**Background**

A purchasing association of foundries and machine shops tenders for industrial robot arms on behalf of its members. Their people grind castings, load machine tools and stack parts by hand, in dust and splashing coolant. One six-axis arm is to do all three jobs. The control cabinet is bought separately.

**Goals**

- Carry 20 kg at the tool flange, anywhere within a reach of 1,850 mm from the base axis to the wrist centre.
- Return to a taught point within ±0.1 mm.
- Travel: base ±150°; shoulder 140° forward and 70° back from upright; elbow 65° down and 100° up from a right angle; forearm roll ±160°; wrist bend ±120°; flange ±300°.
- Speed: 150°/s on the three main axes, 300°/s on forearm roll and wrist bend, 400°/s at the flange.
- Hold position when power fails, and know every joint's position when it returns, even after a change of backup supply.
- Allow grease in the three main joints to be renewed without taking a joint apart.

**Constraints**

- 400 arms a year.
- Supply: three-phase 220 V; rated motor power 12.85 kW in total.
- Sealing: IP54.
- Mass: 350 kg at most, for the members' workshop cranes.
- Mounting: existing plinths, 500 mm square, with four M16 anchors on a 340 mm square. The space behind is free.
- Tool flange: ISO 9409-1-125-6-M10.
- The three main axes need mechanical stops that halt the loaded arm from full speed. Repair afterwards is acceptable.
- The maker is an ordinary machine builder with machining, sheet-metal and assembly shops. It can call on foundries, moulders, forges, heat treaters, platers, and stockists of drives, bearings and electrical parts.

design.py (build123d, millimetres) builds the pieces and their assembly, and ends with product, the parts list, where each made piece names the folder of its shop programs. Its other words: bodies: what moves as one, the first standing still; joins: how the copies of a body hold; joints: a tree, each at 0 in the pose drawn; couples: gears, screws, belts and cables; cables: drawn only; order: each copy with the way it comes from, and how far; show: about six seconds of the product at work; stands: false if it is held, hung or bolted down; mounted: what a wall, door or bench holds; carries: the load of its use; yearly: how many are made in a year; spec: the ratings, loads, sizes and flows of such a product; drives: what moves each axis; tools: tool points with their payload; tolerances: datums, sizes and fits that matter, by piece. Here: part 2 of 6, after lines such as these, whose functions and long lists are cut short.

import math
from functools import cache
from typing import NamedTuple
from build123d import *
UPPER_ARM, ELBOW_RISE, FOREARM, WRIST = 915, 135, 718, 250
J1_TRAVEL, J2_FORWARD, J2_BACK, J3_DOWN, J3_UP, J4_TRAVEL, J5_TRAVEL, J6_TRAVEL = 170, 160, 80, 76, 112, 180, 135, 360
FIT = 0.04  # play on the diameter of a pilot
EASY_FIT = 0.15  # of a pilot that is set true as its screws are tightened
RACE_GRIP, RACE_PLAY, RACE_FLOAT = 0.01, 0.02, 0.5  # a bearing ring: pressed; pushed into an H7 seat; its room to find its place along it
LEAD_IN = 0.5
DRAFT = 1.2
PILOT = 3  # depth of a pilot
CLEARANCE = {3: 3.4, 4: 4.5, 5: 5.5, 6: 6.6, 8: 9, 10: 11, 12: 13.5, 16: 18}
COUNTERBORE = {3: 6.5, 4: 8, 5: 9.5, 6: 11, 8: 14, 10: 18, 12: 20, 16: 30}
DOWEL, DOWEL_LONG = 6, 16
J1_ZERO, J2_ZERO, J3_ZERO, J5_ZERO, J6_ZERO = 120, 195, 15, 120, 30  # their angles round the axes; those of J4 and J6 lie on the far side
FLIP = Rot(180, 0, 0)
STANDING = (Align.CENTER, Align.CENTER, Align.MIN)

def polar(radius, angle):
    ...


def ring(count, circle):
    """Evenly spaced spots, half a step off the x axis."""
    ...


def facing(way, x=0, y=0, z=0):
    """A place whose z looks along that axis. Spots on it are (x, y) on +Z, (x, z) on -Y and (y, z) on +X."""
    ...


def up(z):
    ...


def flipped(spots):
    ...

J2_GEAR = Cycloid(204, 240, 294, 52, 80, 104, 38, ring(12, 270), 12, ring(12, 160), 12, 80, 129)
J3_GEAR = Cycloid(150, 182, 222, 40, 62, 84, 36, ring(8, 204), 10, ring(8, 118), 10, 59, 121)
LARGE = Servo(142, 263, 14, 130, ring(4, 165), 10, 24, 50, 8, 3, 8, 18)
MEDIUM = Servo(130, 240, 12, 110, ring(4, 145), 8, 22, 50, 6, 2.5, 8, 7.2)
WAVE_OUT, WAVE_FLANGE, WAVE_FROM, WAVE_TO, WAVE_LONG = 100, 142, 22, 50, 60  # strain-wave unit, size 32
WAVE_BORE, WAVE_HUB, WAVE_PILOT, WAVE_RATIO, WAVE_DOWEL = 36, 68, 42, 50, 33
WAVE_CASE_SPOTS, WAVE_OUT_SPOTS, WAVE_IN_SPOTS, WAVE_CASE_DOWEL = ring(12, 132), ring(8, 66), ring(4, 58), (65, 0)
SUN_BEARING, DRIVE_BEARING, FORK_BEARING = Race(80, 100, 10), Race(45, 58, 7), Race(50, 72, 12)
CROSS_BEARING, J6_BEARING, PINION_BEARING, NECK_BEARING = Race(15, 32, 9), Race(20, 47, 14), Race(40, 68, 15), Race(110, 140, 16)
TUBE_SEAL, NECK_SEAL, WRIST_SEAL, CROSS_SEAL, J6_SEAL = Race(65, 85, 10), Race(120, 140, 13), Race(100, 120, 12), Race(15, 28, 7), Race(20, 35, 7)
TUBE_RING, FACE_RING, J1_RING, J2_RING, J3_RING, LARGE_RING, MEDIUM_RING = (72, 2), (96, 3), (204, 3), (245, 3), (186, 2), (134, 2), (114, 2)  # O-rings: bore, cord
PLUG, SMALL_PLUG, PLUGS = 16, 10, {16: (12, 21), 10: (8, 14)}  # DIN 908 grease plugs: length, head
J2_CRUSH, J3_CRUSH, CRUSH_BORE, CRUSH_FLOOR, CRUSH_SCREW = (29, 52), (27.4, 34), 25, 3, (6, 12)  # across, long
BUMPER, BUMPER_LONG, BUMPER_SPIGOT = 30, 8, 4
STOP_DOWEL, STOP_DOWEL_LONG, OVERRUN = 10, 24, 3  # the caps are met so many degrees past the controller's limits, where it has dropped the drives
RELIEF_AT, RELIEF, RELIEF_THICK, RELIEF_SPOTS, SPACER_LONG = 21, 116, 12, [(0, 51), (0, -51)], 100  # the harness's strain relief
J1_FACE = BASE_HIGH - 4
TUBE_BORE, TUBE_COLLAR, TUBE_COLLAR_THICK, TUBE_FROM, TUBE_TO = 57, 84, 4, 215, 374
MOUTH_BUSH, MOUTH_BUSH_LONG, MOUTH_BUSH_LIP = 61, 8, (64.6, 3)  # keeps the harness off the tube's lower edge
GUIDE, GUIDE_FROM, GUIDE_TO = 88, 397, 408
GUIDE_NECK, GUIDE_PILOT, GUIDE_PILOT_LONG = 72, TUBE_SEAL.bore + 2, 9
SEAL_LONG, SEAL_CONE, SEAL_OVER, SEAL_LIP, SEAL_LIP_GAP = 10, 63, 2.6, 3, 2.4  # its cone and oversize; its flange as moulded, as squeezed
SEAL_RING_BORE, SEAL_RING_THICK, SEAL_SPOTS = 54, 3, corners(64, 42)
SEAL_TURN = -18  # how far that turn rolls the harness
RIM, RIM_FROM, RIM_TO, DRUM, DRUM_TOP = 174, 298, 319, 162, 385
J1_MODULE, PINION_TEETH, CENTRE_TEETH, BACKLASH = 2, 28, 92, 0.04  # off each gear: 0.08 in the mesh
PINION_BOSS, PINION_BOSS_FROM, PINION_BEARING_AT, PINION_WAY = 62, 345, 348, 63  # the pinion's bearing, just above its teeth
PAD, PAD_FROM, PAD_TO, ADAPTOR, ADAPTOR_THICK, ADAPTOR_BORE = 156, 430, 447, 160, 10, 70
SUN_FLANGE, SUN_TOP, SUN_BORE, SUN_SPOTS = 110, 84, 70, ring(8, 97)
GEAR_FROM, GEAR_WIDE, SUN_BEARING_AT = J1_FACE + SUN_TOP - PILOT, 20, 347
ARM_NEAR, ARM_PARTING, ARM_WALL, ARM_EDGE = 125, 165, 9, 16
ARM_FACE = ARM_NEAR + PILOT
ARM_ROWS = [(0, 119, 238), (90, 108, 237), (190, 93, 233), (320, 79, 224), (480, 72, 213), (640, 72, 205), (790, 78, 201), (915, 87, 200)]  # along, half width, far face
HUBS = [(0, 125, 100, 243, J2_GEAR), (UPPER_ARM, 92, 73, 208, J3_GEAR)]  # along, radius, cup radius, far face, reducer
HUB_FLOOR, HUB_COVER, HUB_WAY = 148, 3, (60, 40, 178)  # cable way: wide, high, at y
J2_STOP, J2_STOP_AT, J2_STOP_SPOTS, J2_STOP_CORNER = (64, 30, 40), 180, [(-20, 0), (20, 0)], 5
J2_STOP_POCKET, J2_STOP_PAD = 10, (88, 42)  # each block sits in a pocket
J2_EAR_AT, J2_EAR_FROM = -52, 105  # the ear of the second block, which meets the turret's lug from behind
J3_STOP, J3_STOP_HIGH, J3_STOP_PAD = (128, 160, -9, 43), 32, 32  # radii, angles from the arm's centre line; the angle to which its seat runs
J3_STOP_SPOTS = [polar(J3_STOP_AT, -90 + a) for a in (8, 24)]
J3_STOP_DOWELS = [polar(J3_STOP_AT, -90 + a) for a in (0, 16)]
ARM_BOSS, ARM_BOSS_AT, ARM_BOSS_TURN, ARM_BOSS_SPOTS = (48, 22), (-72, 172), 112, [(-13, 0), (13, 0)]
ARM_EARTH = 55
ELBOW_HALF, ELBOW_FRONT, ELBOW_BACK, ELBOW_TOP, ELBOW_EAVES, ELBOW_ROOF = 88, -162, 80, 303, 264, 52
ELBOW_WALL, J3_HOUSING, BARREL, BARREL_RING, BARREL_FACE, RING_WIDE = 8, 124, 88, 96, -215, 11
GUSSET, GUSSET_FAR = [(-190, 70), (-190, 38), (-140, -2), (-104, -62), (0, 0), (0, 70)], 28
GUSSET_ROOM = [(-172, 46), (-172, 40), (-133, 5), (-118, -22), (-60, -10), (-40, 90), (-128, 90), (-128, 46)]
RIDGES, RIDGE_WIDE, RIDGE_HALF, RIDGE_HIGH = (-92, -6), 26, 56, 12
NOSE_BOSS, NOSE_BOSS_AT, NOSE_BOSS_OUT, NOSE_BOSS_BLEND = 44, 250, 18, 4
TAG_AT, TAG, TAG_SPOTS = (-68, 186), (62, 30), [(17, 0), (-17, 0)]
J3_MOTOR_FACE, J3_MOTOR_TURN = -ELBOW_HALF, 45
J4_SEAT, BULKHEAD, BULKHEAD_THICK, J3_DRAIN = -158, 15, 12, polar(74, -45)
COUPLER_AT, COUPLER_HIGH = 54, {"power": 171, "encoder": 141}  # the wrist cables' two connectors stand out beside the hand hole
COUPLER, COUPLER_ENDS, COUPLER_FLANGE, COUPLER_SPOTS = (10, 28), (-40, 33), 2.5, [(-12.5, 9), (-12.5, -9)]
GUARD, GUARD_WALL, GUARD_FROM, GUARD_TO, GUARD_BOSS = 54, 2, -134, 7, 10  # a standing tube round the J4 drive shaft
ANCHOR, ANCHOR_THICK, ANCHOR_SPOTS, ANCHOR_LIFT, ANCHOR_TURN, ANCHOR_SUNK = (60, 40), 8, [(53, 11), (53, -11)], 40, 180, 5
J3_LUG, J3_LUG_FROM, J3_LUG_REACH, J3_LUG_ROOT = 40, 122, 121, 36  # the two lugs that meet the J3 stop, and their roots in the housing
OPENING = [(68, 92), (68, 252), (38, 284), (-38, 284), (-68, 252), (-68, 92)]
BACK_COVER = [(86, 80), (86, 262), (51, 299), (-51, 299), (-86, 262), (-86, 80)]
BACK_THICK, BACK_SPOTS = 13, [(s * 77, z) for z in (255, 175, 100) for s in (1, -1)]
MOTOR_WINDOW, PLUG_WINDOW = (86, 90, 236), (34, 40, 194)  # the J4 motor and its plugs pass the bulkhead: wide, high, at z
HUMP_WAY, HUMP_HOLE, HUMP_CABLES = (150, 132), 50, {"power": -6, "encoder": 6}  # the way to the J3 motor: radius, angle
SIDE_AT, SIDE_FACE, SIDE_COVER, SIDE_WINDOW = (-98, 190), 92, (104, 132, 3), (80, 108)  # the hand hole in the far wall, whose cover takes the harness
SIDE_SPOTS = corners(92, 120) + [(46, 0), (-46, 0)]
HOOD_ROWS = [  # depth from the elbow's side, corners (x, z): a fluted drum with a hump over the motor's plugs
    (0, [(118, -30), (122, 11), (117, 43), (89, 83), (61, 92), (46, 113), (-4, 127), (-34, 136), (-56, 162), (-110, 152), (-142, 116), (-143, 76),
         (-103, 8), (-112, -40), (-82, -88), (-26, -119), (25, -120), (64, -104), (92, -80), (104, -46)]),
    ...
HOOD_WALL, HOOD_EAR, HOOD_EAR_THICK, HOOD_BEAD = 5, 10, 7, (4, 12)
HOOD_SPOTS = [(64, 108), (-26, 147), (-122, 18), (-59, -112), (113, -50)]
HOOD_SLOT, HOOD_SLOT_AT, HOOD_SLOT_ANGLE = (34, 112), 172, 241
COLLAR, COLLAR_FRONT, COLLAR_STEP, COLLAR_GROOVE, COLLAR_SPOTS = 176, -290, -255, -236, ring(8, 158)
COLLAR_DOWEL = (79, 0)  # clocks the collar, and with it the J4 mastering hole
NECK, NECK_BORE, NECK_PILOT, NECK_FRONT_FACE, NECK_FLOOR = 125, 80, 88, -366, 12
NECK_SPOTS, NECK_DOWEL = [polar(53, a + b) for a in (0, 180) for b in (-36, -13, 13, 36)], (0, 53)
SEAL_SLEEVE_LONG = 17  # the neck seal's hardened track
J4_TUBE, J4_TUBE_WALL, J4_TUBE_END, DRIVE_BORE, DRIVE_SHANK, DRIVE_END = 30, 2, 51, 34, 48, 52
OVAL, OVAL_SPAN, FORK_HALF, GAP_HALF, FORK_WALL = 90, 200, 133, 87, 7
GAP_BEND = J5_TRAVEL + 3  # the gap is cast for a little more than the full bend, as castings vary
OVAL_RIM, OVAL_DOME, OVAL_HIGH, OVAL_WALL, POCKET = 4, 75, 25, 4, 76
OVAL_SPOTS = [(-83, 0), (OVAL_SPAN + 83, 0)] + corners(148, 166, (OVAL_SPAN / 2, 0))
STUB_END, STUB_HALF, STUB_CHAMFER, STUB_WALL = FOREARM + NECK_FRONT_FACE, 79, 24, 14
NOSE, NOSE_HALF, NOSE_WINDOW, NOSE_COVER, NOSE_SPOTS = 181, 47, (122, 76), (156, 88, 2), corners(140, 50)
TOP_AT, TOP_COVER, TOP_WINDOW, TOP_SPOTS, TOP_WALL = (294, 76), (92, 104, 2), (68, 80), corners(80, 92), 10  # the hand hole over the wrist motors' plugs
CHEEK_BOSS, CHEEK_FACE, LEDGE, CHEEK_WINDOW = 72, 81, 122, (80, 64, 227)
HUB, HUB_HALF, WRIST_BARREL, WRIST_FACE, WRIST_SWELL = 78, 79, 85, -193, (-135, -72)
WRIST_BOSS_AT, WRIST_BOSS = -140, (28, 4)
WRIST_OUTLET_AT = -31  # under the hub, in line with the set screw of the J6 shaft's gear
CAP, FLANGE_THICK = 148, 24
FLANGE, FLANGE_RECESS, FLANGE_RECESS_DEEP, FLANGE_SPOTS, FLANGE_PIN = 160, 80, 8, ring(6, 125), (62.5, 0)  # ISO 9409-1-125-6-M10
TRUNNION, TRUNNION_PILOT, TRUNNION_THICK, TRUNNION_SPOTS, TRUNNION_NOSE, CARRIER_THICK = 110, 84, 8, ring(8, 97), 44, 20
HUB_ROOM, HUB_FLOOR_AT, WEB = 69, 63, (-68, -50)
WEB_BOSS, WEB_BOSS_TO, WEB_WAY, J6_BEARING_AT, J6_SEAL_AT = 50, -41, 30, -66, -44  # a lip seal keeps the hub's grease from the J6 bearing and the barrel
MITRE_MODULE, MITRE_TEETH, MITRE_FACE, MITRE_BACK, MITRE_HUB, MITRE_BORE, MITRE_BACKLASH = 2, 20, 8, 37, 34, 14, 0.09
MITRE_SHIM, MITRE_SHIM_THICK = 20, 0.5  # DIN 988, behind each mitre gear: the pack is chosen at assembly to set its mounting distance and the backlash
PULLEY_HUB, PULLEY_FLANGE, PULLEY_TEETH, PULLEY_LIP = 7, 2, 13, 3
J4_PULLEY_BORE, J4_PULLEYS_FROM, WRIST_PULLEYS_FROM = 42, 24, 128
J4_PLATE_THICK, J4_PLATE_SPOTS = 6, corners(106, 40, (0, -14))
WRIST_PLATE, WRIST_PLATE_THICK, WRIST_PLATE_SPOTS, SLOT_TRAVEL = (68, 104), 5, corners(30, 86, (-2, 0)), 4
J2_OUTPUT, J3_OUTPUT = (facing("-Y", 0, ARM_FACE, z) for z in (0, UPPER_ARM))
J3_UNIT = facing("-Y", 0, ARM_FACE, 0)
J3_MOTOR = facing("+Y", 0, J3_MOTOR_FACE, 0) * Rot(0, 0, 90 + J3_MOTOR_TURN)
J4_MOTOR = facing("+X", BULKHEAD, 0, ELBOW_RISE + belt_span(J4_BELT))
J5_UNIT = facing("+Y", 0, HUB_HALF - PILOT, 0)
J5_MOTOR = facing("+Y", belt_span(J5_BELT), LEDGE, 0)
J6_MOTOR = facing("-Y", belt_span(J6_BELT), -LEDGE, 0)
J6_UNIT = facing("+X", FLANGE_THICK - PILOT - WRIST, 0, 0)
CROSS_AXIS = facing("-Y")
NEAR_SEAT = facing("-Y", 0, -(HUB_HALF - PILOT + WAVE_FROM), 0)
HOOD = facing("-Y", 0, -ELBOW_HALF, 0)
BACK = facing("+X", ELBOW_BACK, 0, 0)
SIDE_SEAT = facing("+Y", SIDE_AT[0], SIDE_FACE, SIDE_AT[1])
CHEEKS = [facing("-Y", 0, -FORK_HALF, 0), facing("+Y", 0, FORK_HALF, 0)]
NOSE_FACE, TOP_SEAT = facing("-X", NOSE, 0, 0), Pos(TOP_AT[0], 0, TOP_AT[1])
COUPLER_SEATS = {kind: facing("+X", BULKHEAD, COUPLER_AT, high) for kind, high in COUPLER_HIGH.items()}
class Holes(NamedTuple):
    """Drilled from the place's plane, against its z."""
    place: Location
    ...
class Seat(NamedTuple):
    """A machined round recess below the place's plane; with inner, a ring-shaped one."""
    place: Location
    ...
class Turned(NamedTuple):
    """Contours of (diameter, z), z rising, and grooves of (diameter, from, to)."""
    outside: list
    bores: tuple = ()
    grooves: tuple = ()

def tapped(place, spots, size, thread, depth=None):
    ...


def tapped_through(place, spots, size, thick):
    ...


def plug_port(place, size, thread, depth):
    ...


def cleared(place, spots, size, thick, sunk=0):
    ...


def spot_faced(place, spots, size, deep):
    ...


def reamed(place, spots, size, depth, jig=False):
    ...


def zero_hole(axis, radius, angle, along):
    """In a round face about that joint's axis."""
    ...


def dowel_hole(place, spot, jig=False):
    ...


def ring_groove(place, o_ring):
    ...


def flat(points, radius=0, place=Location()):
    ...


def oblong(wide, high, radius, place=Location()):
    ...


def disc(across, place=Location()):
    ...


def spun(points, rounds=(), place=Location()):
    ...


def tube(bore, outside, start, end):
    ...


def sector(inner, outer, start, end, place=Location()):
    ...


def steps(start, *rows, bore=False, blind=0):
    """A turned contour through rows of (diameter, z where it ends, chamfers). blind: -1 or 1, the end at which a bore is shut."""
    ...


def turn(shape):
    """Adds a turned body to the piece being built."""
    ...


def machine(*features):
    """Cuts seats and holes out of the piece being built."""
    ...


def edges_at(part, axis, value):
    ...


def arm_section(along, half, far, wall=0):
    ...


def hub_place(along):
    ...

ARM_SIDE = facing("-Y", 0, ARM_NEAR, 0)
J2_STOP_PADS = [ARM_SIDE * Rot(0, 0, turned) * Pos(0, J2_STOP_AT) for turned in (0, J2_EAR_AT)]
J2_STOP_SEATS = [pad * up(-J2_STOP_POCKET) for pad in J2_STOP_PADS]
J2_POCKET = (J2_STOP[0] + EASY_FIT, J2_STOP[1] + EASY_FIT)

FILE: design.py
ARM_BOSS_FACE = ARM_SIDE * Pos(*ARM_BOSS_AT, 1) * Rot(0, 0, ARM_BOSS_TURN)
J3_STOP_SEAT = facing("-Y", 0, ARM_NEAR, UPPER_ARM)


def j3_stop_outline(end, place=Location()):
    with BuildSketch() as sketch:
        add(sector(*J3_STOP[:2], J3_STOP[2] - 90, end - 90))
        fillet(sketch.vertices(), 3)
    return place * sketch.sketch


def to_parting(top, deep):
    """Adds a boss that grows with draft from its top."""
    add(Solid.extrude_taper(top.face(), top.face().normal_at() * -deep, -DRAFT))


@cache
def arm_skin():
    with BuildPart() as part:
        loft([arm_section(*row) for row in ARM_ROWS])
        for along, radius, _, far, _ in HUBS:
            add(spun([(0, ARM_NEAR), (radius - 1.5, ARM_NEAR), (radius, ARM_PARTING), (radius - 2, far), (0, far)], [(1, 4), (3, 6)], hub_place(along)))
        ear = J2_STOP_AT + J2_STOP_PAD[1] / 2 - J2_EAR_FROM
        extrude(oblong(*J2_STOP_PAD, 8, J2_STOP_PADS[0]), -6)
        to_parting(oblong(J2_STOP_PAD[0], ear, 8, J2_STOP_PADS[1] * Pos(0, (J2_STOP_PAD[1] - ear) / 2)), ARM_PARTING - ARM_NEAR)
        to_parting(j3_stop_outline(J3_STOP_PAD, J3_STOP_SEAT), ARM_PARTING - ARM_NEAR)
        to_parting(oblong(*ARM_BOSS, 10, ARM_BOSS_FACE), ARM_EDGE + 4)
    return part.part


@cache
def arm_room():
    with BuildPart() as part:
        loft([arm_section(*row, ARM_WALL) for row in ARM_ROWS])
        for along, radius, _, far, _ in HUBS:
            with Locations(hub_place(along) * up(ARM_NEAR)):
                Cylinder(radius - 8, far, align=STANDING, mode=Mode.SUBTRACT)
        extrude(oblong(*J2_STOP_PAD, 8, J2_STOP_PADS[0]), -36, mode=Mode.SUBTRACT)
        extrude(j3_stop_outline(J3_STOP_PAD, J3_STOP_SEAT), -30, mode=Mode.SUBTRACT)
        for (along, radius, cup, far, _), way in zip(HUBS, (1, -1)):
            add(spun([(0, HUB_FLOOR - 1), (cup - 1, HUB_FLOOR - 1), (cup + 1, far), (0, far)], [(1, 3)], hub_place(along)))
            extrude(oblong(*HUB_WAY[:2], 16, Pos(0, HUB_WAY[2] - 5 * (way < 0), along)), way * (radius + 10))
    return part.part


def hub_spots(radius, cup):
    return ring(8, radius + cup - 4)


ARM_SEATS = [seat for place, gear in ((J2_OUTPUT, J2_GEAR), (J3_OUTPUT, J3_GEAR)) for seat in (Seat(place * up(PILOT), gear.carrier + FIT, PILOT), ring_groove(place, FACE_RING))]
ARM_EARTH_AT = hub_place(0) * Pos(0, ARM_EARTH, HUB_FLOOR - 1)
ARM_HOLES = [tapped(ARM_EARTH_AT, [(0, 0)], 6, 11), *(tapped(seat, J2_STOP_SPOTS, 10, 19) for seat in J2_STOP_SEATS), tapped(J3_STOP_SEAT, J3_STOP_SPOTS, 10, 22),
             reamed(J3_STOP_SEAT, J3_STOP_DOWELS, STOP_DOWEL, STOP_DOWEL_LONG / 2 + 1, jig=True), tapped(ARM_BOSS_FACE, ARM_BOSS_SPOTS, 6, 6)] + [
    holes for (along, radius, cup, far, gear), place in zip(HUBS, (J2_OUTPUT, J3_OUTPUT)) for holes in (
        cleared(place, gear.out_spots, gear.out_screw, HUB_FLOOR - ARM_FACE), reamed(place, [(gear.dowel_at, 0)], DOWEL, 9),
        plug_port(hub_place(along) * up(HUB_FLOOR - 1), PLUG, 23, 26), tapped(hub_place(along) * up(far), hub_spots(radius, cup), 5, 12))]
ARM_ZERO_HOLES = [zero_hole(ARM_SIDE * Pos(0, along), radius, angle, -12) for (along, radius, *_), angle in zip(HUBS, (J2_ZERO, J3_ZERO))]


def make_upper_arm():
    with BuildPart() as part:
        add(arm_skin())
        add(arm_room(), mode=Mode.SUBTRACT)
        for pad in J2_STOP_PADS:
            extrude(oblong(*J2_POCKET, J2_STOP_CORNER, pad), -J2_STOP_POCKET, mode=Mode.SUBTRACT)
        machine(*ARM_SEATS, *ARM_HOLES, *ARM_ZERO_HOLES)
    return part.part


def both_ways(sketch, near, far):
    """Adds an outline in the XZ plane, drawn out to both sides of the parting with draft."""
    extrude(sketch, near, dir=(0, -1, 0), taper=DRAFT)
    extrude(sketch, far, dir=(0, 1, 0), taper=DRAFT)


J4_AXIS = facing("+X", 0, 0, ELBOW_RISE)
J3_CASE_SEAT = J3_UNIT * up(J3_GEAR.flange_to) * FLIP
TAG_SEAT, HUMP_SEAT = facing("-Y", TAG_AT[0], -BARREL_RING, TAG_AT[1]), HOOD * Rot(0, 0, HUMP_WAY[1]) * Pos(HUMP_WAY[0], 0)
J3_LUG_TOPS = [facing("-Y", 0, J3_LUG_REACH, 0) * Rot(0, 0, end + side * (travel + OVERRUN) - 90) * Pos(J3_LUG_FROM + J3_LUG / 2, side * (J3_CRUSH[1] + BUMPER_LONG + J3_LUG / 2)) * FLIP
               for end, side, travel in zip(J3_STOP[2:], (-1, 1), (J3_DOWN, J3_UP))]
ELBOW_ANCHOR = J4_AXIS * up(BULKHEAD) * Rot(0, 0, ANCHOR_TURN)


def elbow_box():
    with BuildPart() as part:
        lean = math.tan(math.radians(DRAFT))
        half = [(ELBOW_HALF, 60), (ELBOW_HALF, ELBOW_EAVES), (ELBOW_ROOF, ELBOW_TOP - lean * ELBOW_ROOF)]
        with BuildSketch(Plane.YZ.offset(ELBOW_BACK)) as section:
            Polygon((0, 60 - lean * ELBOW_HALF), *half, (0, ELBOW_TOP), *((-y, z) for y, z in half[::-1]), align=None)
            fillet(section.vertices().filter_by(lambda v: abs(v.X) > 1 and v.Y > ELBOW_RISE), 14)
        extrude(amount=ELBOW_FRONT - ELBOW_BACK)
        with BuildSketch() as plan:
            side, nose = ELBOW_HALF + 0.5, ELBOW_FRONT + lean * ELBOW_HALF
            Polygon((ELBOW_FRONT, 0), (nose, -side), (ELBOW_BACK + 1, -side), (ELBOW_BACK + 1, side), (nose, side), align=None)
            fillet(plan.vertices().filter_by(lambda v: v.X < 0 and abs(v.Y) > 1), 11)
        extrude(amount=2 * ELBOW_TOP, mode=Mode.INTERSECT)
    return part.part


@cache
def elbow_skin():
    with BuildPart() as part:
        far = ARM_FACE - J3_GEAR.flange_to
        add(spun([(0, -far), (J3_HOUSING - 1.5, -far), (J3_HOUSING, 0), (J3_HOUSING - 2, ELBOW_HALF), (0, ELBOW_HALF)], place=facing("-Y")))
        extrude(oblong(4 * ELBOW_HALF, ELBOW_TOP, 0, BACK * Pos(0, BACK_COVER[0][1] - 2 + ELBOW_TOP / 2)), ELBOW_HALF, mode=Mode.SUBTRACT)
        add(elbow_box())
        both_ways(flat(GUSSET, 8, facing("-Y")), ELBOW_HALF, GUSSET_FAR)
        add(spun([(0, BARREL_FACE), (BARREL_RING, BARREL_FACE), (BARREL_RING, BARREL_FACE + RING_WIDE), (BARREL, BARREL_FACE + RING_WIDE + 4), (BARREL, ELBOW_FRONT + 30), (0, ELBOW_FRONT + 30)], [(2, 3), (3, 4)], J4_AXIS))
        add(spun([(0, -6), (NOSE_BOSS / 2 + 6, -6), (NOSE_BOSS / 2, NOSE_BOSS_OUT), (0, NOSE_BOSS_OUT + 1)], [(2, 8)], facing("-X", ELBOW_FRONT, 0, NOSE_BOSS_AT)))
        fillet(part.edges(Select.NEW).filter_by(GeomType.ELLIPSE), NOSE_BOSS_BLEND)
        for x in RIDGES:
            with BuildSketch(Plane.XZ) as ridge:
                with Locations((x, ELBOW_TOP + RIDGE_HIGH - RIDGE_WIDE / 2 - 4)):
                    SlotOverall(RIDGE_WIDE + 8, RIDGE_WIDE, rotation=90)
            both_ways(ridge.sketch, RIDGE_HALF, RIDGE_HALF)
        with BuildSketch(Plane(TAG_SEAT * up(-10))):
            SlotOverall(TAG[0] + 3, TAG[1] + 3)
        extrude(amount=10, taper=8)
        to_parting(oblong(*SIDE_COVER[:2], 6, SIDE_SEAT), 8)
        for top in J3_LUG_TOPS:
            to_parting(oblong(J3_LUG, J3_LUG, 4, top), J3_LUG_REACH - GUSSET_FAR + ELBOW_WALL)
            to_parting(oblong(J3_LUG, J3_LUG, 4, top * Pos(-J3_LUG_ROOT, 0, far - 2 - J3_LUG_REACH)), far - 2 - GUSSET_FAR + ELBOW_WALL)
        add([spun([(0, 0), (HOOD_EAR, 0), (HOOD_EAR + 2, -ELBOW_HALF), (HOOD_EAR - 2, -ELBOW_HALF - 20), (0, -ELBOW_HALF - 20)], place=HOOD * Pos(*spot)) for spot in HOOD_SPOTS[-2:]])
    return part.part


@cache
def elbow_room():
    with BuildPart() as part:
        half = [(ELBOW_HALF - ELBOW_WALL, 84), (ELBOW_HALF - ELBOW_WALL, ELBOW_EAVES - 4), (ELBOW_ROOF - 4, ELBOW_TOP - ELBOW_WALL - 1)]
        extrude(flat(half + [(-y, z) for y, z in half[::-1]], 10, facing("+X", ELBOW_FRONT + ELBOW_WALL + 2)), BULKHEAD - BULKHEAD_THICK - ELBOW_FRONT - ELBOW_WALL - 2)
        extrude(flat(OPENING, 11, BACK), BULKHEAD - ELBOW_BACK)
        far = ARM_FACE - J3_GEAR.flange_to
        add(spun([(0, -ELBOW_HALF), (J3_HOUSING + 1, -ELBOW_HALF), (J3_HOUSING + 1, -far + 10), (J3_HOUSING - 8, -far + 28), (70, -far + 34), (0, -far + 34)], place=facing("-Y")), mode=Mode.SUBTRACT)
        extrude(flat(GUSSET_ROOM, 0, facing("-Y", 0, GUSSET_FAR - ELBOW_WALL, 0)) - disc(J3_GEAR.body - 12, facing("-Y", 0, GUSSET_FAR - ELBOW_WALL, 0)), ELBOW_HALF + GUSSET_FAR - 2 * ELBOW_WALL)
        with Locations(facing("+X", J4_SEAT, 0, ELBOW_RISE)):
            Cylinder(WAVE_FLANGE / 2 + 8, 22, align=STANDING, mode=Mode.SUBTRACT)
        add([spun([(0, 0), (12, 0), (9, -22), (0, -22)], place=HOOD * Pos(*spot)) for spot in HOOD_SPOTS[:3]], mode=Mode.SUBTRACT)
        add(spun([(0, 1), (GUARD / 2 + 8, 1), (GUARD / 2 + 6, -GUARD_BOSS), (0, -GUARD_BOSS)], place=J4_AXIS * up(BULKHEAD - BULKHEAD_THICK)), mode=Mode.SUBTRACT)
        high, low = COUPLER_HIGH.values()
        extrude(oblong(COUPLER[0] + 3, COUPLER[1] + 3 + high - low, 2, facing("+X", BULKHEAD, COUPLER_AT, (high + low) / 2)), -BULKHEAD_THICK - 1)
        extrude(oblong(*SIDE_WINDOW, 10, SIDE_SEAT), ELBOW_HALF - ELBOW_WALL - SIDE_FACE - 1)
        for wide, tall, z in (MOTOR_WINDOW, PLUG_WINDOW):
            extrude(oblong(wide, tall, 8, facing("+X", BULKHEAD, 0, z)), -BULKHEAD_THICK - 1)
        add(spun([(0, BARREL_FACE), (WAVE_FLANGE / 2, BARREL_FACE), (WAVE_FLANGE / 2, J4_SEAT), (46, J4_SEAT), (46, J4_SEAT + 30), (0, J4_SEAT + 30)], place=J4_AXIS))
        spigot = J3_GEAR.width - J3_GEAR.flange_to + 1
        through = J3_MOTOR_FACE - far
        add(spun([(0, 0), (J3_GEAR.body / 2, 0), (J3_GEAR.body / 2, -spigot), (76, -spigot), (72, through + 26), (50, through + 22), (50, through), (0, through)], [(4, 8)], J3_CASE_SEAT))
        extrude(sector(86, J3_HOUSING - 14, 205, 393, facing("-Y", 0, -ELBOW_HALF, 0)), -ELBOW_HALF - far + 34)
    return part.part


DRIVE_DEEP, J3_DRAIN_AT = DRIVE_BEARING.width + RACE_FLOAT, HOOD * Pos(*J3_DRAIN)
J3_RECESS = Seat(J3_CASE_SEAT * up(J3_GEAR.flange_to - J3_GEAR.flange_from), J3_GEAR.flange + 6, J3_GEAR.flange_to - J3_GEAR.flange_from, lead_in=0)
ELBOW_SEATS = [J3_RECESS, Seat(J3_CASE_SEAT, J3_GEAR.body + FIT, J3_GEAR.width - J3_GEAR.flange_to + 1), ring_groove(J3_CASE_SEAT, J3_RING),
               Seat(HOOD, MEDIUM.spigot + FIT, 5), ring_groove(HOOD, MEDIUM_RING), Seat(HUMP_SEAT, HUMP_HOLE, ELBOW_WALL + 1),
               Seat(J4_AXIS * up(BARREL_FACE) * FLIP, WAVE_FLANGE + FIT, J4_SEAT - BARREL_FACE),
               Seat(J4_AXIS * up(BULKHEAD), DRIVE_BEARING.outside + RACE_PLAY, DRIVE_DEEP), Seat(J4_AXIS * up(BULKHEAD - DRIVE_DEEP), GUARD + 0.1, BULKHEAD_THICK + GUARD_BOSS - DRIVE_DEEP + 1, lead_in=0)]
ELBOW_HOLES = [tapped(J3_CASE_SEAT, J3_GEAR.case_spots, 10, 21), tapped(J3_MOTOR * FLIP, MEDIUM.spots, 8, 16), tapped(HOOD, HOOD_SPOTS, 5, 12), tapped(TAG_SEAT, TAG_SPOTS, 6, 10),
               tapped(J4_AXIS * up(BARREL_FACE) * FLIP, COLLAR_SPOTS, 6, 15), tapped(BACK, BACK_SPOTS, 5, 14), tapped_through(J4_MOTOR, J4_PLATE_SPOTS, 6, BULKHEAD_THICK),
               plug_port(J3_DRAIN_AT, SMALL_PLUG, 12, 34), dowel_hole(J3_CASE_SEAT, J3_GEAR.case_dowel), tapped_through(SIDE_SEAT, SIDE_SPOTS, 4, SIDE_FACE - ELBOW_HALF + ELBOW_WALL),
               dowel_hole(J4_AXIS * up(BARREL_FACE) * FLIP, COLLAR_DOWEL)]
J4_CASE_SEAT = J4_AXIS * up(J4_SEAT) * FLIP
NOSE_BOSS_TIP = facing("-X", ELBOW_FRONT - NOSE_BOSS_OUT - 1, 0, NOSE_BOSS_AT)
ELBOW_JIG_HOLES = [tapped(J4_CASE_SEAT, WAVE_CASE_SPOTS, 5, 14), dowel_hole(J4_CASE_SEAT, WAVE_CASE_DOWEL, jig=True), tapped(NOSE_BOSS_TIP, [(0, 0)], 6, 10),
                   tapped(up(ELBOW_TOP + RIDGE_HIGH), [(x, y) for x in RIDGES for y in (-36, 36)], 6, 12),
                   *(tapped_through(seat, COUPLER_SPOTS, 4, BULKHEAD_THICK) for seat in COUPLER_SEATS.values()), tapped_through(ELBOW_ANCHOR, ANCHOR_SPOTS, 4, BULKHEAD_THICK),
                   zero_hole(facing("-Y"), J3_HOUSING, J3_ZERO, -55)]


def make_elbow_housing():
    with BuildPart() as part:
        add(elbow_skin())
        add(elbow_room(), mode=Mode.SUBTRACT)
        machine(*ELBOW_SEATS, *ELBOW_HOLES, *ELBOW_JIG_HOLES)
    return part.part


def faceted(rows):
    """A solid of flat facets through rows of (z, corners)."""
    rings = [[Vector(x, y, z) for x, y in points] for z, points in rows]
    facets = [rings[0], rings[-1]]
    for low, high in zip(rings, rings[1:]):
        for a, b, c, d in zip(low, low[1:] + low[:1], high[1:] + high[:1], high):
            ridge = (b - a).cross(c - a).dot(d - a) < 0
            facets += [(a, b, c), (a, c, d)] if ridge else [(a, b, d), (b, c, d)]
    return Solid(Shell([Face(Wire.make_polygon(f)) for f in facets])).fix()


def inset(points, by):
    """The corners of an anticlockwise outline, with each side moved in."""
    moved = []
    for a, b, c in zip(points[-1:] + points[:-1], points, points[1:] + points[:1]):
        n, m = (Vector(p[1] - q[1], q[0] - p[0]).normalized() for p, q in ((a, b), (b, c)))
        moved.append(tuple(Vector(b) + (n + m) * (by / (1 + n.dot(m))))[:2])
    return moved


@cache
def hood_skin():
    with BuildPart() as part:
        add(faceted(HOOD_ROWS))
        extrude(flat(inset(HOOD_ROWS[0][1], -HOOD_BEAD[0])[7:13] + [(0, 0)], 6), HOOD_BEAD[1], taper=20)
        ear = [(HOOD_EAR, -7), (HOOD_EAR, 7), (-30, 26), (-30, -26)]
        for spot in HOOD_SPOTS:
            extrude(flat(ear, 8, Pos(*spot) * Rot(0, 0, math.degrees(math.atan2(spot[1], spot[0])))), HOOD_EAR_THICK, taper=3)
    return part.part


@cache
def hood_room():
    rows = [(z, inset(points, HOOD_WALL + 0.5)) for z, points in HOOD_ROWS]
    return faceted([*rows[:-1], (rows[-1][0] - HOOD_WALL, inset(HOOD_ROWS[-1][1], HOOD_WALL - 2))])

HOOD_SLOT_PLACE = Rot(0, 0, HOOD_SLOT_ANGLE) * facing("+X", 122, 0, HOOD_SLOT_AT)
HOOD_HOLES = [cleared(FLIP, flipped(HOOD_SPOTS), 5, HOOD_EAR_THICK)]


def make_motor_cover():
    with BuildPart() as part:
        add(hood_skin())
        add(hood_room(), mode=Mode.SUBTRACT)
        extrude(oblong(*HOOD_SLOT, 7, HOOD_SLOT_PLACE), -36, mode=Mode.SUBTRACT)
        machine(*HOOD_HOLES)
    return part.part


@cache
def back_cover_skin():
    with BuildPart() as part:
        extrude(flat(BACK_COVER, 10), BACK_THICK, taper=6)
        fillet(edges_at(part, 2, BACK_THICK), 4)
    return part.part


@cache
def back_cover_room():
    with BuildPart() as part:
        extrude(flat(OPENING, 11), BACK_THICK - 5, taper=10)
        fillet(edges_at(part, 2, BACK_THICK - 5), 3)
    return part.part


BACK_SUNK, BACK_NOTCH = 6, 10
BACK_COVER_HOLES = cleared(up(BACK_THICK), BACK_SPOTS, 5, BACK_THICK)


def make_rear_cover():
    with BuildPart() as part:
        add(back_cover_skin())
        add(back_cover_room(), mode=Mode.SUBTRACT)
        with BuildSketch(Plane.XY.offset(BACK_THICK)):
            with Locations(*[(y + math.copysign(BACK_NOTCH, y), z) for y, z in BACK_SPOTS]):
                SlotCenterToCenter(2 * BACK_NOTCH, BACK_NOTCH)
        extrude(amount=-BACK_SUNK, mode=Mode.SUBTRACT)
        machine(BACK_COVER_HOLES)
    return part.part


def oval(radius, place=Location()):
    with BuildSketch() as sketch:
        with Locations((OVAL_SPAN / 2, 0)):
            SlotCenterToCenter(OVAL_SPAN, 2 * radius)
    return place * sketch.sketch


def stub_section(wall, x):
    half, lean = STUB_HALF - wall, math.tan(math.radians(DRAFT)) * (STUB_HALF - STUB_CHAMFER)
    short = half - STUB_CHAMFER + 0.6 * wall
    side = [(short, lean - half), (half, -short), (half, short), (short, half - lean)]
    with BuildSketch(Plane.YZ.offset(x)) as sketch:
        Polygon((0, -half), *side, (0, half), *((-y, z) for y, z in side[::-1]), align=None)
        fillet(sketch.vertices().filter_by(lambda v: abs(v.X) > 1), 16 - wall)
    return sketch.sketch


def fork_gap(wall=0):
    """Where the wrist swings: it ends in a wedge that leaves room for the full bend."""
    rise = 2 * OVAL
    run = rise / math.tan(math.radians(180 - GAP_BEND))
    nose, half = NOSE + wall, NOSE_HALF - 0.4 * wall
    with BuildPart() as part:
        extrude(flat([(-2 * OVAL, half + rise), (-2 * OVAL, -half - rise), (nose + run, -half - rise), (nose, -half), (nose, half), (nose + run, half + rise)], 0, facing("-Y")), GAP_HALF + wall, both=True)
        fillet(part.edges().filter_by(lambda e: e.center().X > nose - 1 and abs(e.center().Y) > 1 and abs(e.center().Z) < half + rise - 1 and abs(e.center().Z) > 1), 3 + wall)
    return part.part


@cache
def fork_outside():
    with BuildPart() as part:
        lean = FORK_HALF * math.tan(math.radians(DRAFT))
        both_ways(oval(OVAL + lean - 1, facing("-Y")), FORK_HALF, FORK_HALF)
        extrude(stub_section(0, STUB_END), OVAL_SPAN - STUB_END)
    return part.part


@cache
def fork_skin():
    with BuildPart() as part:
        add(fork_outside())
        add(fork_gap(), mode=Mode.SUBTRACT)
        extrude(oblong(TOP_COVER[0] + 4, 2 * STUB_HALF, 0, TOP_SEAT), OVAL, mode=Mode.SUBTRACT)
        for cheek in CHEEKS:
            add(spun([(0, CHEEK_FACE - FORK_HALF), (CHEEK_BOSS, CHEEK_FACE - FORK_HALF), (CHEEK_BOSS + 8, GAP_HALF + 2 - FORK_HALF), (0, GAP_HALF + 2 - FORK_HALF)], place=cheek))
    return part.part


@cache
def fork_room():
    with BuildPart() as part:
        extrude(oval(OVAL - FORK_WALL, facing("-Y")), LEDGE - 11, both=True)
        extrude(oblong(2 * NOSE, 4 * OVAL, 0, facing("-Y", FORK_WALL, 0, 0)), FORK_HALF, both=True, mode=Mode.SUBTRACT)
        add(fork_gap(FORK_WALL), mode=Mode.SUBTRACT)
        extrude(stub_section(FORK_WALL, STUB_END - STUB_WALL), OVAL_SPAN + 45 - STUB_END + STUB_WALL)
        extrude(oblong(TOP_COVER[0] + 20, 2 * STUB_HALF + 14, 0, TOP_SEAT * up(-TOP_WALL)), OVAL, mode=Mode.SUBTRACT)
        extrude(oblong(*TOP_WINDOW, 10, TOP_SEAT), -TOP_WALL - 1)
        extrude(oblong(*NOSE_WINDOW, 10, NOSE_FACE), -FORK_WALL - 5)
        for cheek in CHEEKS:
            add(cheek * cheek_pocket())
    return part.part


@cache
def cheek_pocket():
    with BuildPart() as part:
        extrude(oval(POCKET), GAP_HALF + FORK_WALL - FORK_HALF)
        extrude(oblong(NOSE - 2, 2 * (OVAL - FORK_WALL), 0, Pos(NOSE / 2 - 1, 0, -FORK_WALL - 1)), GAP_HALF + 2 * FORK_WALL + 1 - FORK_HALF)
        add([Pos(*spot) * tube(0, 13, -16, 0) for spot in OVAL_SPOTS], mode=Mode.SUBTRACT)
        extrude(oblong(2 * OVAL, 2 * OVAL, 0, Pos(NOSE + OVAL - 2, 0, LEDGE - FORK_HALF)), -FORK_HALF, mode=Mode.SUBTRACT)
        with Locations(up(-FORK_HALF)):
            Cylinder(POCKET + 2, HUB_HALF - PILOT + WAVE_FROM + 8, align=STANDING, mode=Mode.SUBTRACT)
        extrude(oblong(*CHEEK_WINDOW[:2], 6, Pos(CHEEK_WINDOW[2], 0, 0)), LEDGE - FORK_HALF - 14)
    return part.part


STUB_FACE = facing("+X", STUB_END, 0, 0)
STUB_SCREWS = facing("-X", STUB_END - STUB_WALL + 2, 0, 0)
STUB_BACK_FACE = Seat(STUB_SCREWS * up(6), 122, 6, lead_in=0)
FORK_ANCHOR, ANCHOR_SCREWS = STUB_SCREWS * Rot(0, 0, 90), STUB_FACE * Rot(0, 0, -90)
FORK_SEATS = [Seat(STUB_FACE, NECK_PILOT + FIT, STUB_WALL + 1), STUB_BACK_FACE] + [
    seat for place in (NEAR_SEAT, J5_UNIT * up(WAVE_FROM)) for seat in (Seat(place * up(8), WAVE_FLANGE + FIT, 8), Seat(place, WRIST_SEAL.outside, 18))]
FORK_HOLES = [cleared(STUB_FACE, NECK_SPOTS, 6, STUB_WALL), reamed(STUB_FACE, [NECK_DOWEL], DOWEL, STUB_WALL), cleared(ANCHOR_SCREWS, ANCHOR_SPOTS, 4, STUB_WALL, ANCHOR_SUNK),
              dowel_hole(J5_UNIT * up(WAVE_FROM), WAVE_CASE_DOWEL)] + [
    holes for cheek, seat, motor in zip(CHEEKS, (NEAR_SEAT, J5_UNIT * up(WAVE_FROM)), (J6_MOTOR, J5_MOTOR)) for holes in (
        tapped(cheek, OVAL_SPOTS, 5, 11), tapped_through(seat, WAVE_CASE_SPOTS, 5, 17), tapped_through(motor, WRIST_PLATE_SPOTS, 5, 11))]
FORK_JIG_HOLES = [tapped_through(NOSE_FACE, NOSE_SPOTS, 4, FORK_WALL), tapped_through(TOP_SEAT, TOP_SPOTS, 4, TOP_WALL), zero_hole(CROSS_AXIS, OVAL + 1, J5_ZERO, -GAP_HALF - 10)]


def make_forearm():
    with BuildPart() as part:
        add(fork_skin())
        add(fork_room(), mode=Mode.SUBTRACT)
        machine(*FORK_SEATS, *FORK_HOLES, *FORK_JIG_HOLES)
    return part.part


@cache
def oval_cover_skin():
    with BuildPart() as part:
        extrude(oval(OVAL - 1), OVAL_RIM, taper=3)
        extrude(oval(OVAL_DOME), OVAL_HIGH, taper=10)
        fillet(edges_at(part, 2, OVAL_HIGH), 5)
        fillet(edges_at(part, 2, OVAL_RIM).filter_by(lambda e: abs(e.center().Y) < OVAL_DOME and abs((e @ 0).Y) < OVAL_DOME + 1), 2)
    return part.part


@cache
def oval_cover_room():
    with BuildPart() as part:
        extrude(oval(OVAL_DOME - OVAL_WALL - 0.5), OVAL_HIGH - OVAL_WALL, taper=10)
        fillet(edges_at(part, 2, OVAL_HIGH - OVAL_WALL), 3)
    return part.part


OVAL_SUNK = 1  # the screws bear on spot faces
OVAL_COVER_HOLES = [cleared(FLIP, OVAL_SPOTS, 5, OVAL_RIM), spot_faced(up(OVAL_RIM - OVAL_SUNK), OVAL_SPOTS, 5, OVAL_SUNK)]


def make_oval_cover():
    with BuildPart() as part:
        add(oval_cover_skin())
        add(oval_cover_room(), mode=Mode.SUBTRACT)
        machine(*OVAL_COVER_HOLES)
    return part.part


J6_AXIS = facing("+X")
WRIST_FRONT = J6_AXIS * up(WRIST_FACE) * FLIP
J6_SEAT = J6_UNIT * up(WAVE_TO) * FLIP
TRUNNION_SEAT = CROSS_AXIS * up(HUB_HALF)
HUB_SCREWS = facing("-Y", 0, HUB_FLOOR_AT, 0)
WRIST_PLUG_AT, WRIST_OUTLET = facing("+X", HUB + 1, 0, 0), facing("-Z", WRIST_OUTLET_AT, 0, -HUB - 1)


@cache
def wrist_skin():
    with BuildPart() as part:
        add(spun([(0, -HUB_HALF), (HUB, -HUB_HALF), (HUB, HUB_HALF), (0, HUB_HALF)], [(1, 6), (2, 6)], CROSS_AXIS))
        add(spun([(0, WRIST_FACE), (WRIST_BARREL - 1, WRIST_FACE), (WRIST_BARREL, WRIST_SWELL[0]), (HUB - 0.5, WRIST_SWELL[1]), (HUB - 2, 0), (0, 0)], [(1, 2), (2, 60), (3, 120)], J6_AXIS))
        add([spun([(0, -12), (16, -12), (12, 0), (0, 0)], place=place) for place in (WRIST_PLUG_AT, WRIST_OUTLET)])
        across, high = WRIST_BOSS
        add(spun([(0, -4), (across / 2 + 3, -4), (across / 2, high), (0, high)], [(2, 2)], facing("-Z", WRIST_BOSS_AT, 0, -WRIST_BARREL)))
    return part.part


@cache
def wrist_room():
    with BuildPart() as part:
        add(spun([(0, 1 - HUB_FLOOR_AT), (HUB_ROOM, 1 - HUB_FLOOR_AT), (HUB_ROOM, HUB_FLOOR_AT), (0, HUB_FLOOR_AT)], [(1, 14), (2, 14)], CROSS_AXIS))
        extrude(oblong(4 * HUB, 4 * HUB, 0, J6_AXIS * up(WEB[1])), -HUB, mode=Mode.SUBTRACT)
        add(spun([(0, WEB[1]), (WEB_BOSS / 2 + 3, WEB[1]), (WEB_BOSS / 2, WEB_BOSS_TO), (0, WEB_BOSS_TO)], [(2, 2)], J6_AXIS), mode=Mode.SUBTRACT)
        add(spun([(0, WRIST_FACE), (58, WRIST_FACE), (58, WRIST_FACE + 36), (WRIST_BARREL - 9, WRIST_FACE + 46), (HUB - 9, WEB[0]), (0, WEB[0])], [(2, 6), (3, 10), (4, 10)], J6_AXIS))
    return part.part


J6_BEARING_FLOOR = J6_BEARING_AT + J6_BEARING.width + RACE_FLOAT
WRIST_SEATS = [Seat(WRIST_FRONT, WAVE_FLANGE + FIT, (J6_SEAT.position.X - WRIST_FACE)), Seat(J6_AXIS * up(WEB[0]) * FLIP, J6_BEARING.outside + RACE_PLAY, J6_BEARING_FLOOR - WEB[0]),
               Seat(J6_AXIS * up(J6_BEARING_FLOOR) * FLIP, J6_SEAL.outside, J6_SEAL_AT - J6_BEARING_FLOOR), Seat(J6_AXIS * up(J6_SEAL_AT) * FLIP, WEB_WAY, WEB_BOSS_TO - J6_SEAL_AT + 1, lead_in=0),
               Seat(J5_UNIT * up(PILOT), WAVE_OUT + FIT, PILOT), Seat(TRUNNION_SEAT, TRUNNION_PILOT + FIT, HUB_HALF - HUB_FLOOR_AT + 1)]
WRIST_HOLES = [tapped(J6_SEAT, WAVE_CASE_SPOTS, 5, 12), cleared(J5_UNIT, WAVE_OUT_SPOTS, 6, 14), spot_faced(HUB_SCREWS, WAVE_OUT_SPOTS, 8, 3), reamed(J5_UNIT, [(WAVE_DOWEL, 0)], DOWEL, 9),
               tapped(TRUNNION_SEAT, TRUNNION_SPOTS, 5, 11), plug_port(WRIST_PLUG_AT, SMALL_PLUG, 13, 16), dowel_hole(J6_SEAT, WAVE_CASE_DOWEL)]
WRIST_JIG_HOLES = [plug_port(WRIST_OUTLET, SMALL_PLUG, 23, 25), zero_hole(CROSS_AXIS, HUB + 1, J5_ZERO, 11 - HUB_HALF)]


def make_wrist_body():
    with BuildPart() as part:
        add(wrist_skin())
        add(wrist_room(), mode=Mode.SUBTRACT)
        machine(*WRIST_SEATS, *WRIST_HOLES, *WRIST_JIG_HOLES)
    return part.part


# ---- Turned pieces
SLIP, WIDE_SLIP, TIGHT, WIDE_TIGHT = 0.02, 0.07, 0.06, 0.08  # play under a small and a large keyed hub; a small and a large press fit
TUBE_SHAPE = Turned(steps(TUBE_FROM - J1_FACE, (TUBE_SEAL.bore, -TUBE_COLLAR_THICK), (TUBE_COLLAR, 0), (TUBE_SEAL.bore, TUBE_TO - J1_FACE, 1)),
                    (steps(TUBE_FROM - J1_FACE, (MOUTH_BUSH, TUBE_FROM + MOUTH_BUSH_LONG - J1_FACE, 0.3), (TUBE_BORE, TUBE_TO - J1_FACE, LEAD_IN, 1), bore=True),))


def seal_seat(start, end):
    """A bore that ends in the cone of a harness seal."""
    return [(TUBE_BORE + 2, start), (TUBE_BORE, start + 1), (TUBE_BORE, end - SEAL_LONG), (SEAL_CONE, end)]


GUIDE_SHAPE = Turned(steps(-GUIDE_PILOT_LONG, (GUIDE_PILOT + WIDE_TIGHT, 0, 1), (GUIDE_NECK, GUIDE_FROM - DRUM_TOP), (GUIDE, GUIDE_TO - DRUM_TOP, 1.5)),
                     (seal_seat(-GUIDE_PILOT_LONG, GUIDE_TO - DRUM_TOP),))
GUIDE_HOLES = [tapped_through(up(GUIDE_TO - DRUM_TOP), SEAL_SPOTS, 4, GUIDE_TO - GUIDE_FROM)]
RELIEF_SHAPE, RELIEF_SEAT = Turned(steps(0, (RELIEF, RELIEF_THICK, 1)), (seal_seat(0, RELIEF_THICK),)), up(RELIEF_THICK) * Rot(0, 0, SEAL_TURN)
RELIEF_HOLES = [cleared(up(RELIEF_THICK), RELIEF_SPOTS, 5, RELIEF_THICK), tapped_through(RELIEF_SEAT, SEAL_SPOTS, 4, RELIEF_THICK)]
J2_CRUSH_SHAPE, J3_CRUSH_SHAPE = (Turned(steps(0, (across, long, LEAD_IN, 0.2)), (steps(0, (CLEARANCE[CRUSH_SCREW[0]], CRUSH_FLOOR, LEAD_IN, 0), (CRUSH_BORE, long, 0, 0.3), bore=True),))
                                  for across, long in (J2_CRUSH, J3_CRUSH))
GEAR_HUB = SUN_BEARING_AT - GEAR_FROM
GEAR_SHAPE = Turned(steps(0, (J1_MODULE * (CENTRE_TEETH + 2), GEAR_WIDE), (SUN_BEARING.bore + 5, GEAR_HUB), (SUN_BEARING.bore + RACE_GRIP, GEAR_HUB + SUN_BEARING.width)),
                    (steps(0, (SUN_FLANGE + FIT, PILOT), (SUN_BORE, GEAR_HUB + SUN_BEARING.width), bore=True),))
GEAR_HOLES = [cleared(up(GEAR_WIDE), SUN_SPOTS, 5, GEAR_WIDE, 6), Holes(up(GEAR_WIDE), ring(8, 142), 22, GEAR_WIDE + 1)]
PINION_FROM, PINION_WIDE, PINION_SHANK, KEY_REACH = GEAR_FROM - 1, GEAR_WIDE + 3, PINION_BEARING.bore - 1, 38
PINION_JOURNAL = (PINION_BEARING_AT - PINION_FROM, PINION_BEARING_AT + PINION_BEARING.width + 1 - PINION_FROM)
PINION_LONG = PAD_TO + ADAPTOR_THICK - 5 - PINION_FROM
PINION_FLOOR = PINION_LONG + 5 - LARGE.shaft_long
PINION_RELIEF = (32, PINION_LONG - KEY_REACH - 2, PINION_LONG - KEY_REACH + 4)  # room for the slotting tool's chips
PINION_SHAPE = Turned(steps(0, (J1_MODULE * (PINION_TEETH + 2), PINION_WIDE), (PINION_BEARING.bore + 6, PINION_JOURNAL[0]),
                            (PINION_BEARING.bore + RACE_GRIP, PINION_JOURNAL[1], 0.3), (PINION_SHANK, PINION_LONG)),
                      (steps(0, (COUNTERBORE[8] + 2, PINION_FLOOR - 11, 0), (CLEARANCE[8], PINION_FLOOR, 0), (LARGE.shaft + SLIP, PINION_LONG), bore=True),))
COLLAR_LONG, COLLAR_SUNK = BARREL_FACE - COLLAR_FRONT, 37
COLLAR_BORE_DEEP = SEAL_SLEEVE_LONG - 1 + NECK_BEARING.width + RACE_FLOAT
COLLAR_SHAPE = Turned(steps(-4, (WAVE_FLANGE - FIT, 0), (COLLAR, BARREL_FACE - COLLAR_STEP, 1), (COLLAR - 3, COLLAR_LONG, 1)),
                      (steps(-4, (NECK_BEARING.outside - 7, COLLAR_LONG - COLLAR_BORE_DEEP), (NECK_BEARING.outside + RACE_PLAY, COLLAR_LONG), bore=True),),
                      ((COLLAR - 3, BARREL_FACE - COLLAR_GROOVE - 1, BARREL_FACE - COLLAR_GROOVE + 1),))
COLLAR_HOLES = [cleared(up(COLLAR_LONG), COLLAR_SPOTS, 6, COLLAR_LONG, COLLAR_SUNK), dowel_hole(FLIP, COLLAR_DOWEL)]
COLLAR_ZERO = zero_hole(Location(), COLLAR / 2 - 1, 0, COLLAR_LONG - 8)
J4_TUBE_SEAT = J4_TUBE - 0.4
NECK_LONG = J4_SEAT - WAVE_TO - NECK_FRONT_FACE
NECK_SHOULDER = J4_SEAT - WAVE_TO - COLLAR_FRONT + 1
NECK_BEARING_AT = NECK_SHOULDER - SEAL_SLEEVE_LONG - NECK_BEARING.width
NECK_SHAPE = Turned(steps(-PILOT, (NECK_BEARING.bore - 2, NECK_BEARING_AT - 1), (NECK_BEARING.bore + RACE_GRIP, NECK_SHOULDER), (NECK, NECK_LONG, 1), (NECK_PILOT - FIT, NECK_LONG + 4)),
                    (steps(-PILOT, (WAVE_OUT + FIT, 0), (J4_TUBE_SEAT - TIGHT, NECK_FLOOR, LEAD_IN, 0), (NECK_BORE, NECK_LONG + 4), bore=True),))
NECK_HOLES = [cleared(FLIP, WAVE_OUT_SPOTS, 6, NECK_FLOOR), reamed(FLIP, [(WAVE_DOWEL, 0)], DOWEL, NECK_FLOOR + 1), tapped(up(NECK_LONG), NECK_SPOTS, 6, 18),
              dowel_hole(up(NECK_LONG), *flipped([NECK_DOWEL]))]
NECK_ZERO = zero_hole(Location(), NECK / 2 + 0.5, 0, NECK_SHOULDER + 10)
SEAL_SLEEVE_SHAPE = Turned(steps(0, (NECK_SEAL.bore, SEAL_SLEEVE_LONG, 1)), (steps(0, (NECK_BEARING.bore - 4 * RACE_GRIP, SEAL_SLEEVE_LONG), bore=True),))
SHAFT_FLANGE = 5
DRIVE_FROM = J4_SEAT - WAVE_TO + WAVE_LONG
DRIVE_CLIP = J4_PULLEYS_FROM + PULLEY_HUB + PULLEY_TEETH + 2 * PULLEY_FLANGE - DRIVE_FROM
DRIVE_SHAPE = Turned(steps(-PILOT + 0.5, (WAVE_PILOT - FIT, 0), (WAVE_HUB, SHAFT_FLANGE), (DRIVE_SHANK, BULKHEAD - DRIVE_BEARING.width - DRIVE_FROM),
                           (DRIVE_BEARING.bore + RACE_GRIP, J4_PULLEYS_FROM - DRIVE_FROM), (J4_PULLEY_BORE - WIDE_SLIP, DRIVE_END - DRIVE_FROM)),
                     (steps(-PILOT + 0.5, (DRIVE_BORE, DRIVE_END - DRIVE_FROM), bore=True),), ((40.4, DRIVE_CLIP, DRIVE_CLIP + 1),))  # groove of a light spiral ring
SHAFT_HOLES = [cleared(FLIP, WAVE_IN_SPOTS, 4, SHAFT_FLANGE)]
J6_FROM = J6_UNIT.position.X + WAVE_LONG
MITRE_FRONT, MITRE_SHOULDER = 13.5, MITRE_BACK + MITRE_SHIM_THICK
J6_SHAFT_SHAPE = Turned(steps(-PILOT + 0.5, (WAVE_PILOT - FIT, 0), (WAVE_HUB, SHAFT_FLANGE), (J6_BEARING.bore + 5, J6_BEARING_AT - J6_FROM),
                              (J6_BEARING.bore + RACE_GRIP, -MITRE_SHOULDER - J6_FROM, 1), (MITRE_BORE - SLIP, -MITRE_FRONT - J6_FROM)))
TRUNNION_FROM = MITRE_BACK + 3
TRUNNION_TO = -NEAR_SEAT.position.Y + CARRIER_THICK
CROSS_END = WRIST_PULLEYS_FROM + PULLEY_HUB + PULLEY_TEETH + 2 * PULLEY_FLANGE
CROSS_SHAPE = Turned(steps(MITRE_FRONT, (MITRE_BORE - SLIP, MITRE_SHOULDER), (19, TRUNNION_FROM), (CROSS_BEARING.bore + RACE_GRIP, WRIST_PULLEYS_FROM, 0.2), (MITRE_BORE - SLIP, CROSS_END)),
                     (), ((14.3, TRUNNION_TO, TRUNNION_TO + 1.1),))  # DIN 471 groove
TRUNNION_SHAPE = Turned(steps(TRUNNION_FROM, (TRUNNION_NOSE, HUB_HALF - 6), (TRUNNION_PILOT - FIT, HUB_HALF), (TRUNNION, HUB_HALF + TRUNNION_THICK),
                              (FORK_BEARING.bore + 6, TRUNNION_TO - PILOT - FORK_BEARING.width), (FORK_BEARING.bore + RACE_GRIP, TRUNNION_TO)),
                        (steps(TRUNNION_FROM, (CROSS_BEARING.outside - RACE_GRIP, TRUNNION_FROM + CROSS_BEARING.width), (CROSS_SEAL.outside, TRUNNION_TO - CROSS_BEARING.width),
                               (CROSS_BEARING.outside - RACE_GRIP, TRUNNION_TO), bore=True),))
TRUNNION_HOLES = [cleared(up(HUB_HALF + TRUNNION_THICK), TRUNNION_SPOTS, 5, TRUNNION_THICK)]
CARRIER_SHAPE = Turned(steps(-PILOT, (WRIST_SEAL.outside - EASY_FIT, 0), (WAVE_FLANGE - 1, CARRIER_THICK)),
                       (steps(-PILOT, (FORK_BEARING.outside + RACE_PLAY, CARRIER_THICK - PILOT + RACE_FLOAT), (FORK_BEARING.outside - 5, CARRIER_THICK), bore=True),))
CARRIER_HOLES = [cleared(up(CARRIER_THICK), WAVE_CASE_SPOTS, 5, CARRIER_THICK)]
CAP_LONG, CAP_SUNK, CAP_SHOULDER = WRIST + WRIST_FACE - FLANGE_THICK - 1, 6, WRIST_FACE - J6_UNIT.position.X - WAVE_FROM
CAP_SHAPE = Turned(steps(1, (CAP, CAP_LONG, 1)), (steps(1, (WAVE_FLANGE + FIT, CAP_SHOULDER), (WRIST_SEAL.outside - 8, CAP_LONG - WRIST_SEAL.width),
                                                        (WRIST_SEAL.outside, CAP_LONG, 0.3), bore=True),))
CAP_HOLES = [cleared(up(CAP_LONG), WAVE_CASE_SPOTS, 5, CAP_LONG - 12, CAP_SUNK), dowel_hole(up(CAP_SHOULDER) * FLIP, WAVE_CASE_DOWEL)]
CAP_ZERO = zero_hole(Location(), CAP / 2 + 1, J6_ZERO, CAP_LONG - 8)
FLANGE_FACE = FLANGE_THICK - PILOT
FLANGE_FLOOR, FLANGE_SUNK = FLANGE_FACE - FLANGE_RECESS_DEEP, 6
FLANGE_SHAPE = Turned(steps(-PILOT, (FLANGE, FLANGE_FACE, 1.5)), (steps(-PILOT, (WAVE_OUT + FIT, 0), bore=True, blind=1), steps(FLANGE_FLOOR, (FLANGE_RECESS, FLANGE_FACE), bore=True, blind=-1)))
FLANGE_HOLES = [cleared(up(FLANGE_FLOOR), WAVE_OUT_SPOTS, 6, FLANGE_FLOOR, FLANGE_SUNK), reamed(up(FLANGE_FLOOR), [(WAVE_DOWEL, 0)], DOWEL, FLANGE_FLOOR + 1),
                tapped(up(FLANGE_FACE), FLANGE_SPOTS, 10, 15), reamed(up(FLANGE_FACE), [FLANGE_PIN], 10, 11)]
FLANGE_ZERO = zero_hole(Location(), FLANGE / 2 + 1, J6_ZERO, 5)


class Keyseat(NamedTuple):
    """On the +x side of a shaft."""
    shaft: float
    wide: float
    deep: float
    long: float
    at: float


DRIVE_KEYSEATS = [Keyseat(J4_PULLEY_BORE, 6, 2.5, 18, J4_PULLEYS_FROM + 12 - DRIVE_FROM)]
J6_KEYSEATS = [Keyseat(MITRE_BORE, 5, 3, 16, -(MITRE_FRONT + MITRE_BACK) / 2 - J6_FROM)]
CROSS_KEYSEATS = [Keyseat(MITRE_BORE, 5, 3, 16, at) for at in ((MITRE_FRONT + MITRE_BACK) / 2, WRIST_PULLEYS_FROM + 12)]


def key_place(seat):
    return facing("+X", seat.shaft / 2 - seat.deep, 0, seat.at)


def key_outline(long, wide, place=Location()):
    with BuildSketch() as sketch:
        SlotOverall(long, wide, rotation=90)
    return place * sketch.sketch


def turned_piece(shape, holes=(), keyseats=()):
    with BuildPart() as part:
        turn(shape)
        machine(*holes)
        for seat in keyseats:
            extrude(key_outline(seat.long, seat.wide, key_place(seat)), seat.deep, mode=Mode.SUBTRACT)
    return part.part


def keyway(wide, reach, start, end):
    """Cuts a keyway on the +x side of a bore."""
    extrude(oblong(reach, wide, 0, Pos(reach / 2, 0, start)), end - start, mode=Mode.SUBTRACT)


def involute(module, teeth, radius, backlash):
    """Half the angle that a 20 degree tooth takes at that radius."""
    pitch, roll = module * teeth / 2, lambda a: math.tan(a) - a
    base = pitch * math.cos(math.radians(20))
    return math.degrees((math.pi * module / 4 - backlash / 2) / pitch + roll(math.radians(20)) - roll(math.acos(min(base / radius, 1))))


def tooth_gaps(module, teeth):
    """The gaps of a spur gear that has a tooth on +x."""
    pitch, step = module * teeth / 2, 360 / teeth
    radii = [pitch + module * h for h in (-1.25, -0.7, 0, 0.6, 1.1)]
    flanks = [[polar(r, step / 2 + side * (step / 2 - involute(module, teeth, r, BACKLASH))) for r in radii] for side in (-1, 1)]
    with BuildSketch() as gap:
        with BuildLine():
            for flank in flanks:
                Spline(*flank)
            Line(flanks[0][0], flanks[1][0])
            Line(flanks[0][-1], flanks[1][-1])
        make_face()
    return [Rot(0, 0, k * step) * gap.face() for k in range(teeth)]


def make_j1_cable_tube():
    return turned_piece(TUBE_SHAPE)


def make_cable_guide():
    return turned_piece(GUIDE_SHAPE, GUIDE_HOLES)


def make_relief_plate():
    return turned_piece(RELIEF_SHAPE, RELIEF_HOLES)


def make_j2_crush_tube():
    return turned_piece(J2_CRUSH_SHAPE)


def make_j3_crush_tube():
    return turned_piece(J3_CRUSH_SHAPE)


def make_centre_gear():
    with BuildPart() as part:
        turn(GEAR_SHAPE)
        extrude(tooth_gaps(J1_MODULE, CENTRE_TEETH), GEAR_WIDE, dir=(0, 0, 1), mode=Mode.SUBTRACT)
        machine(*GEAR_HOLES)
    return part.part
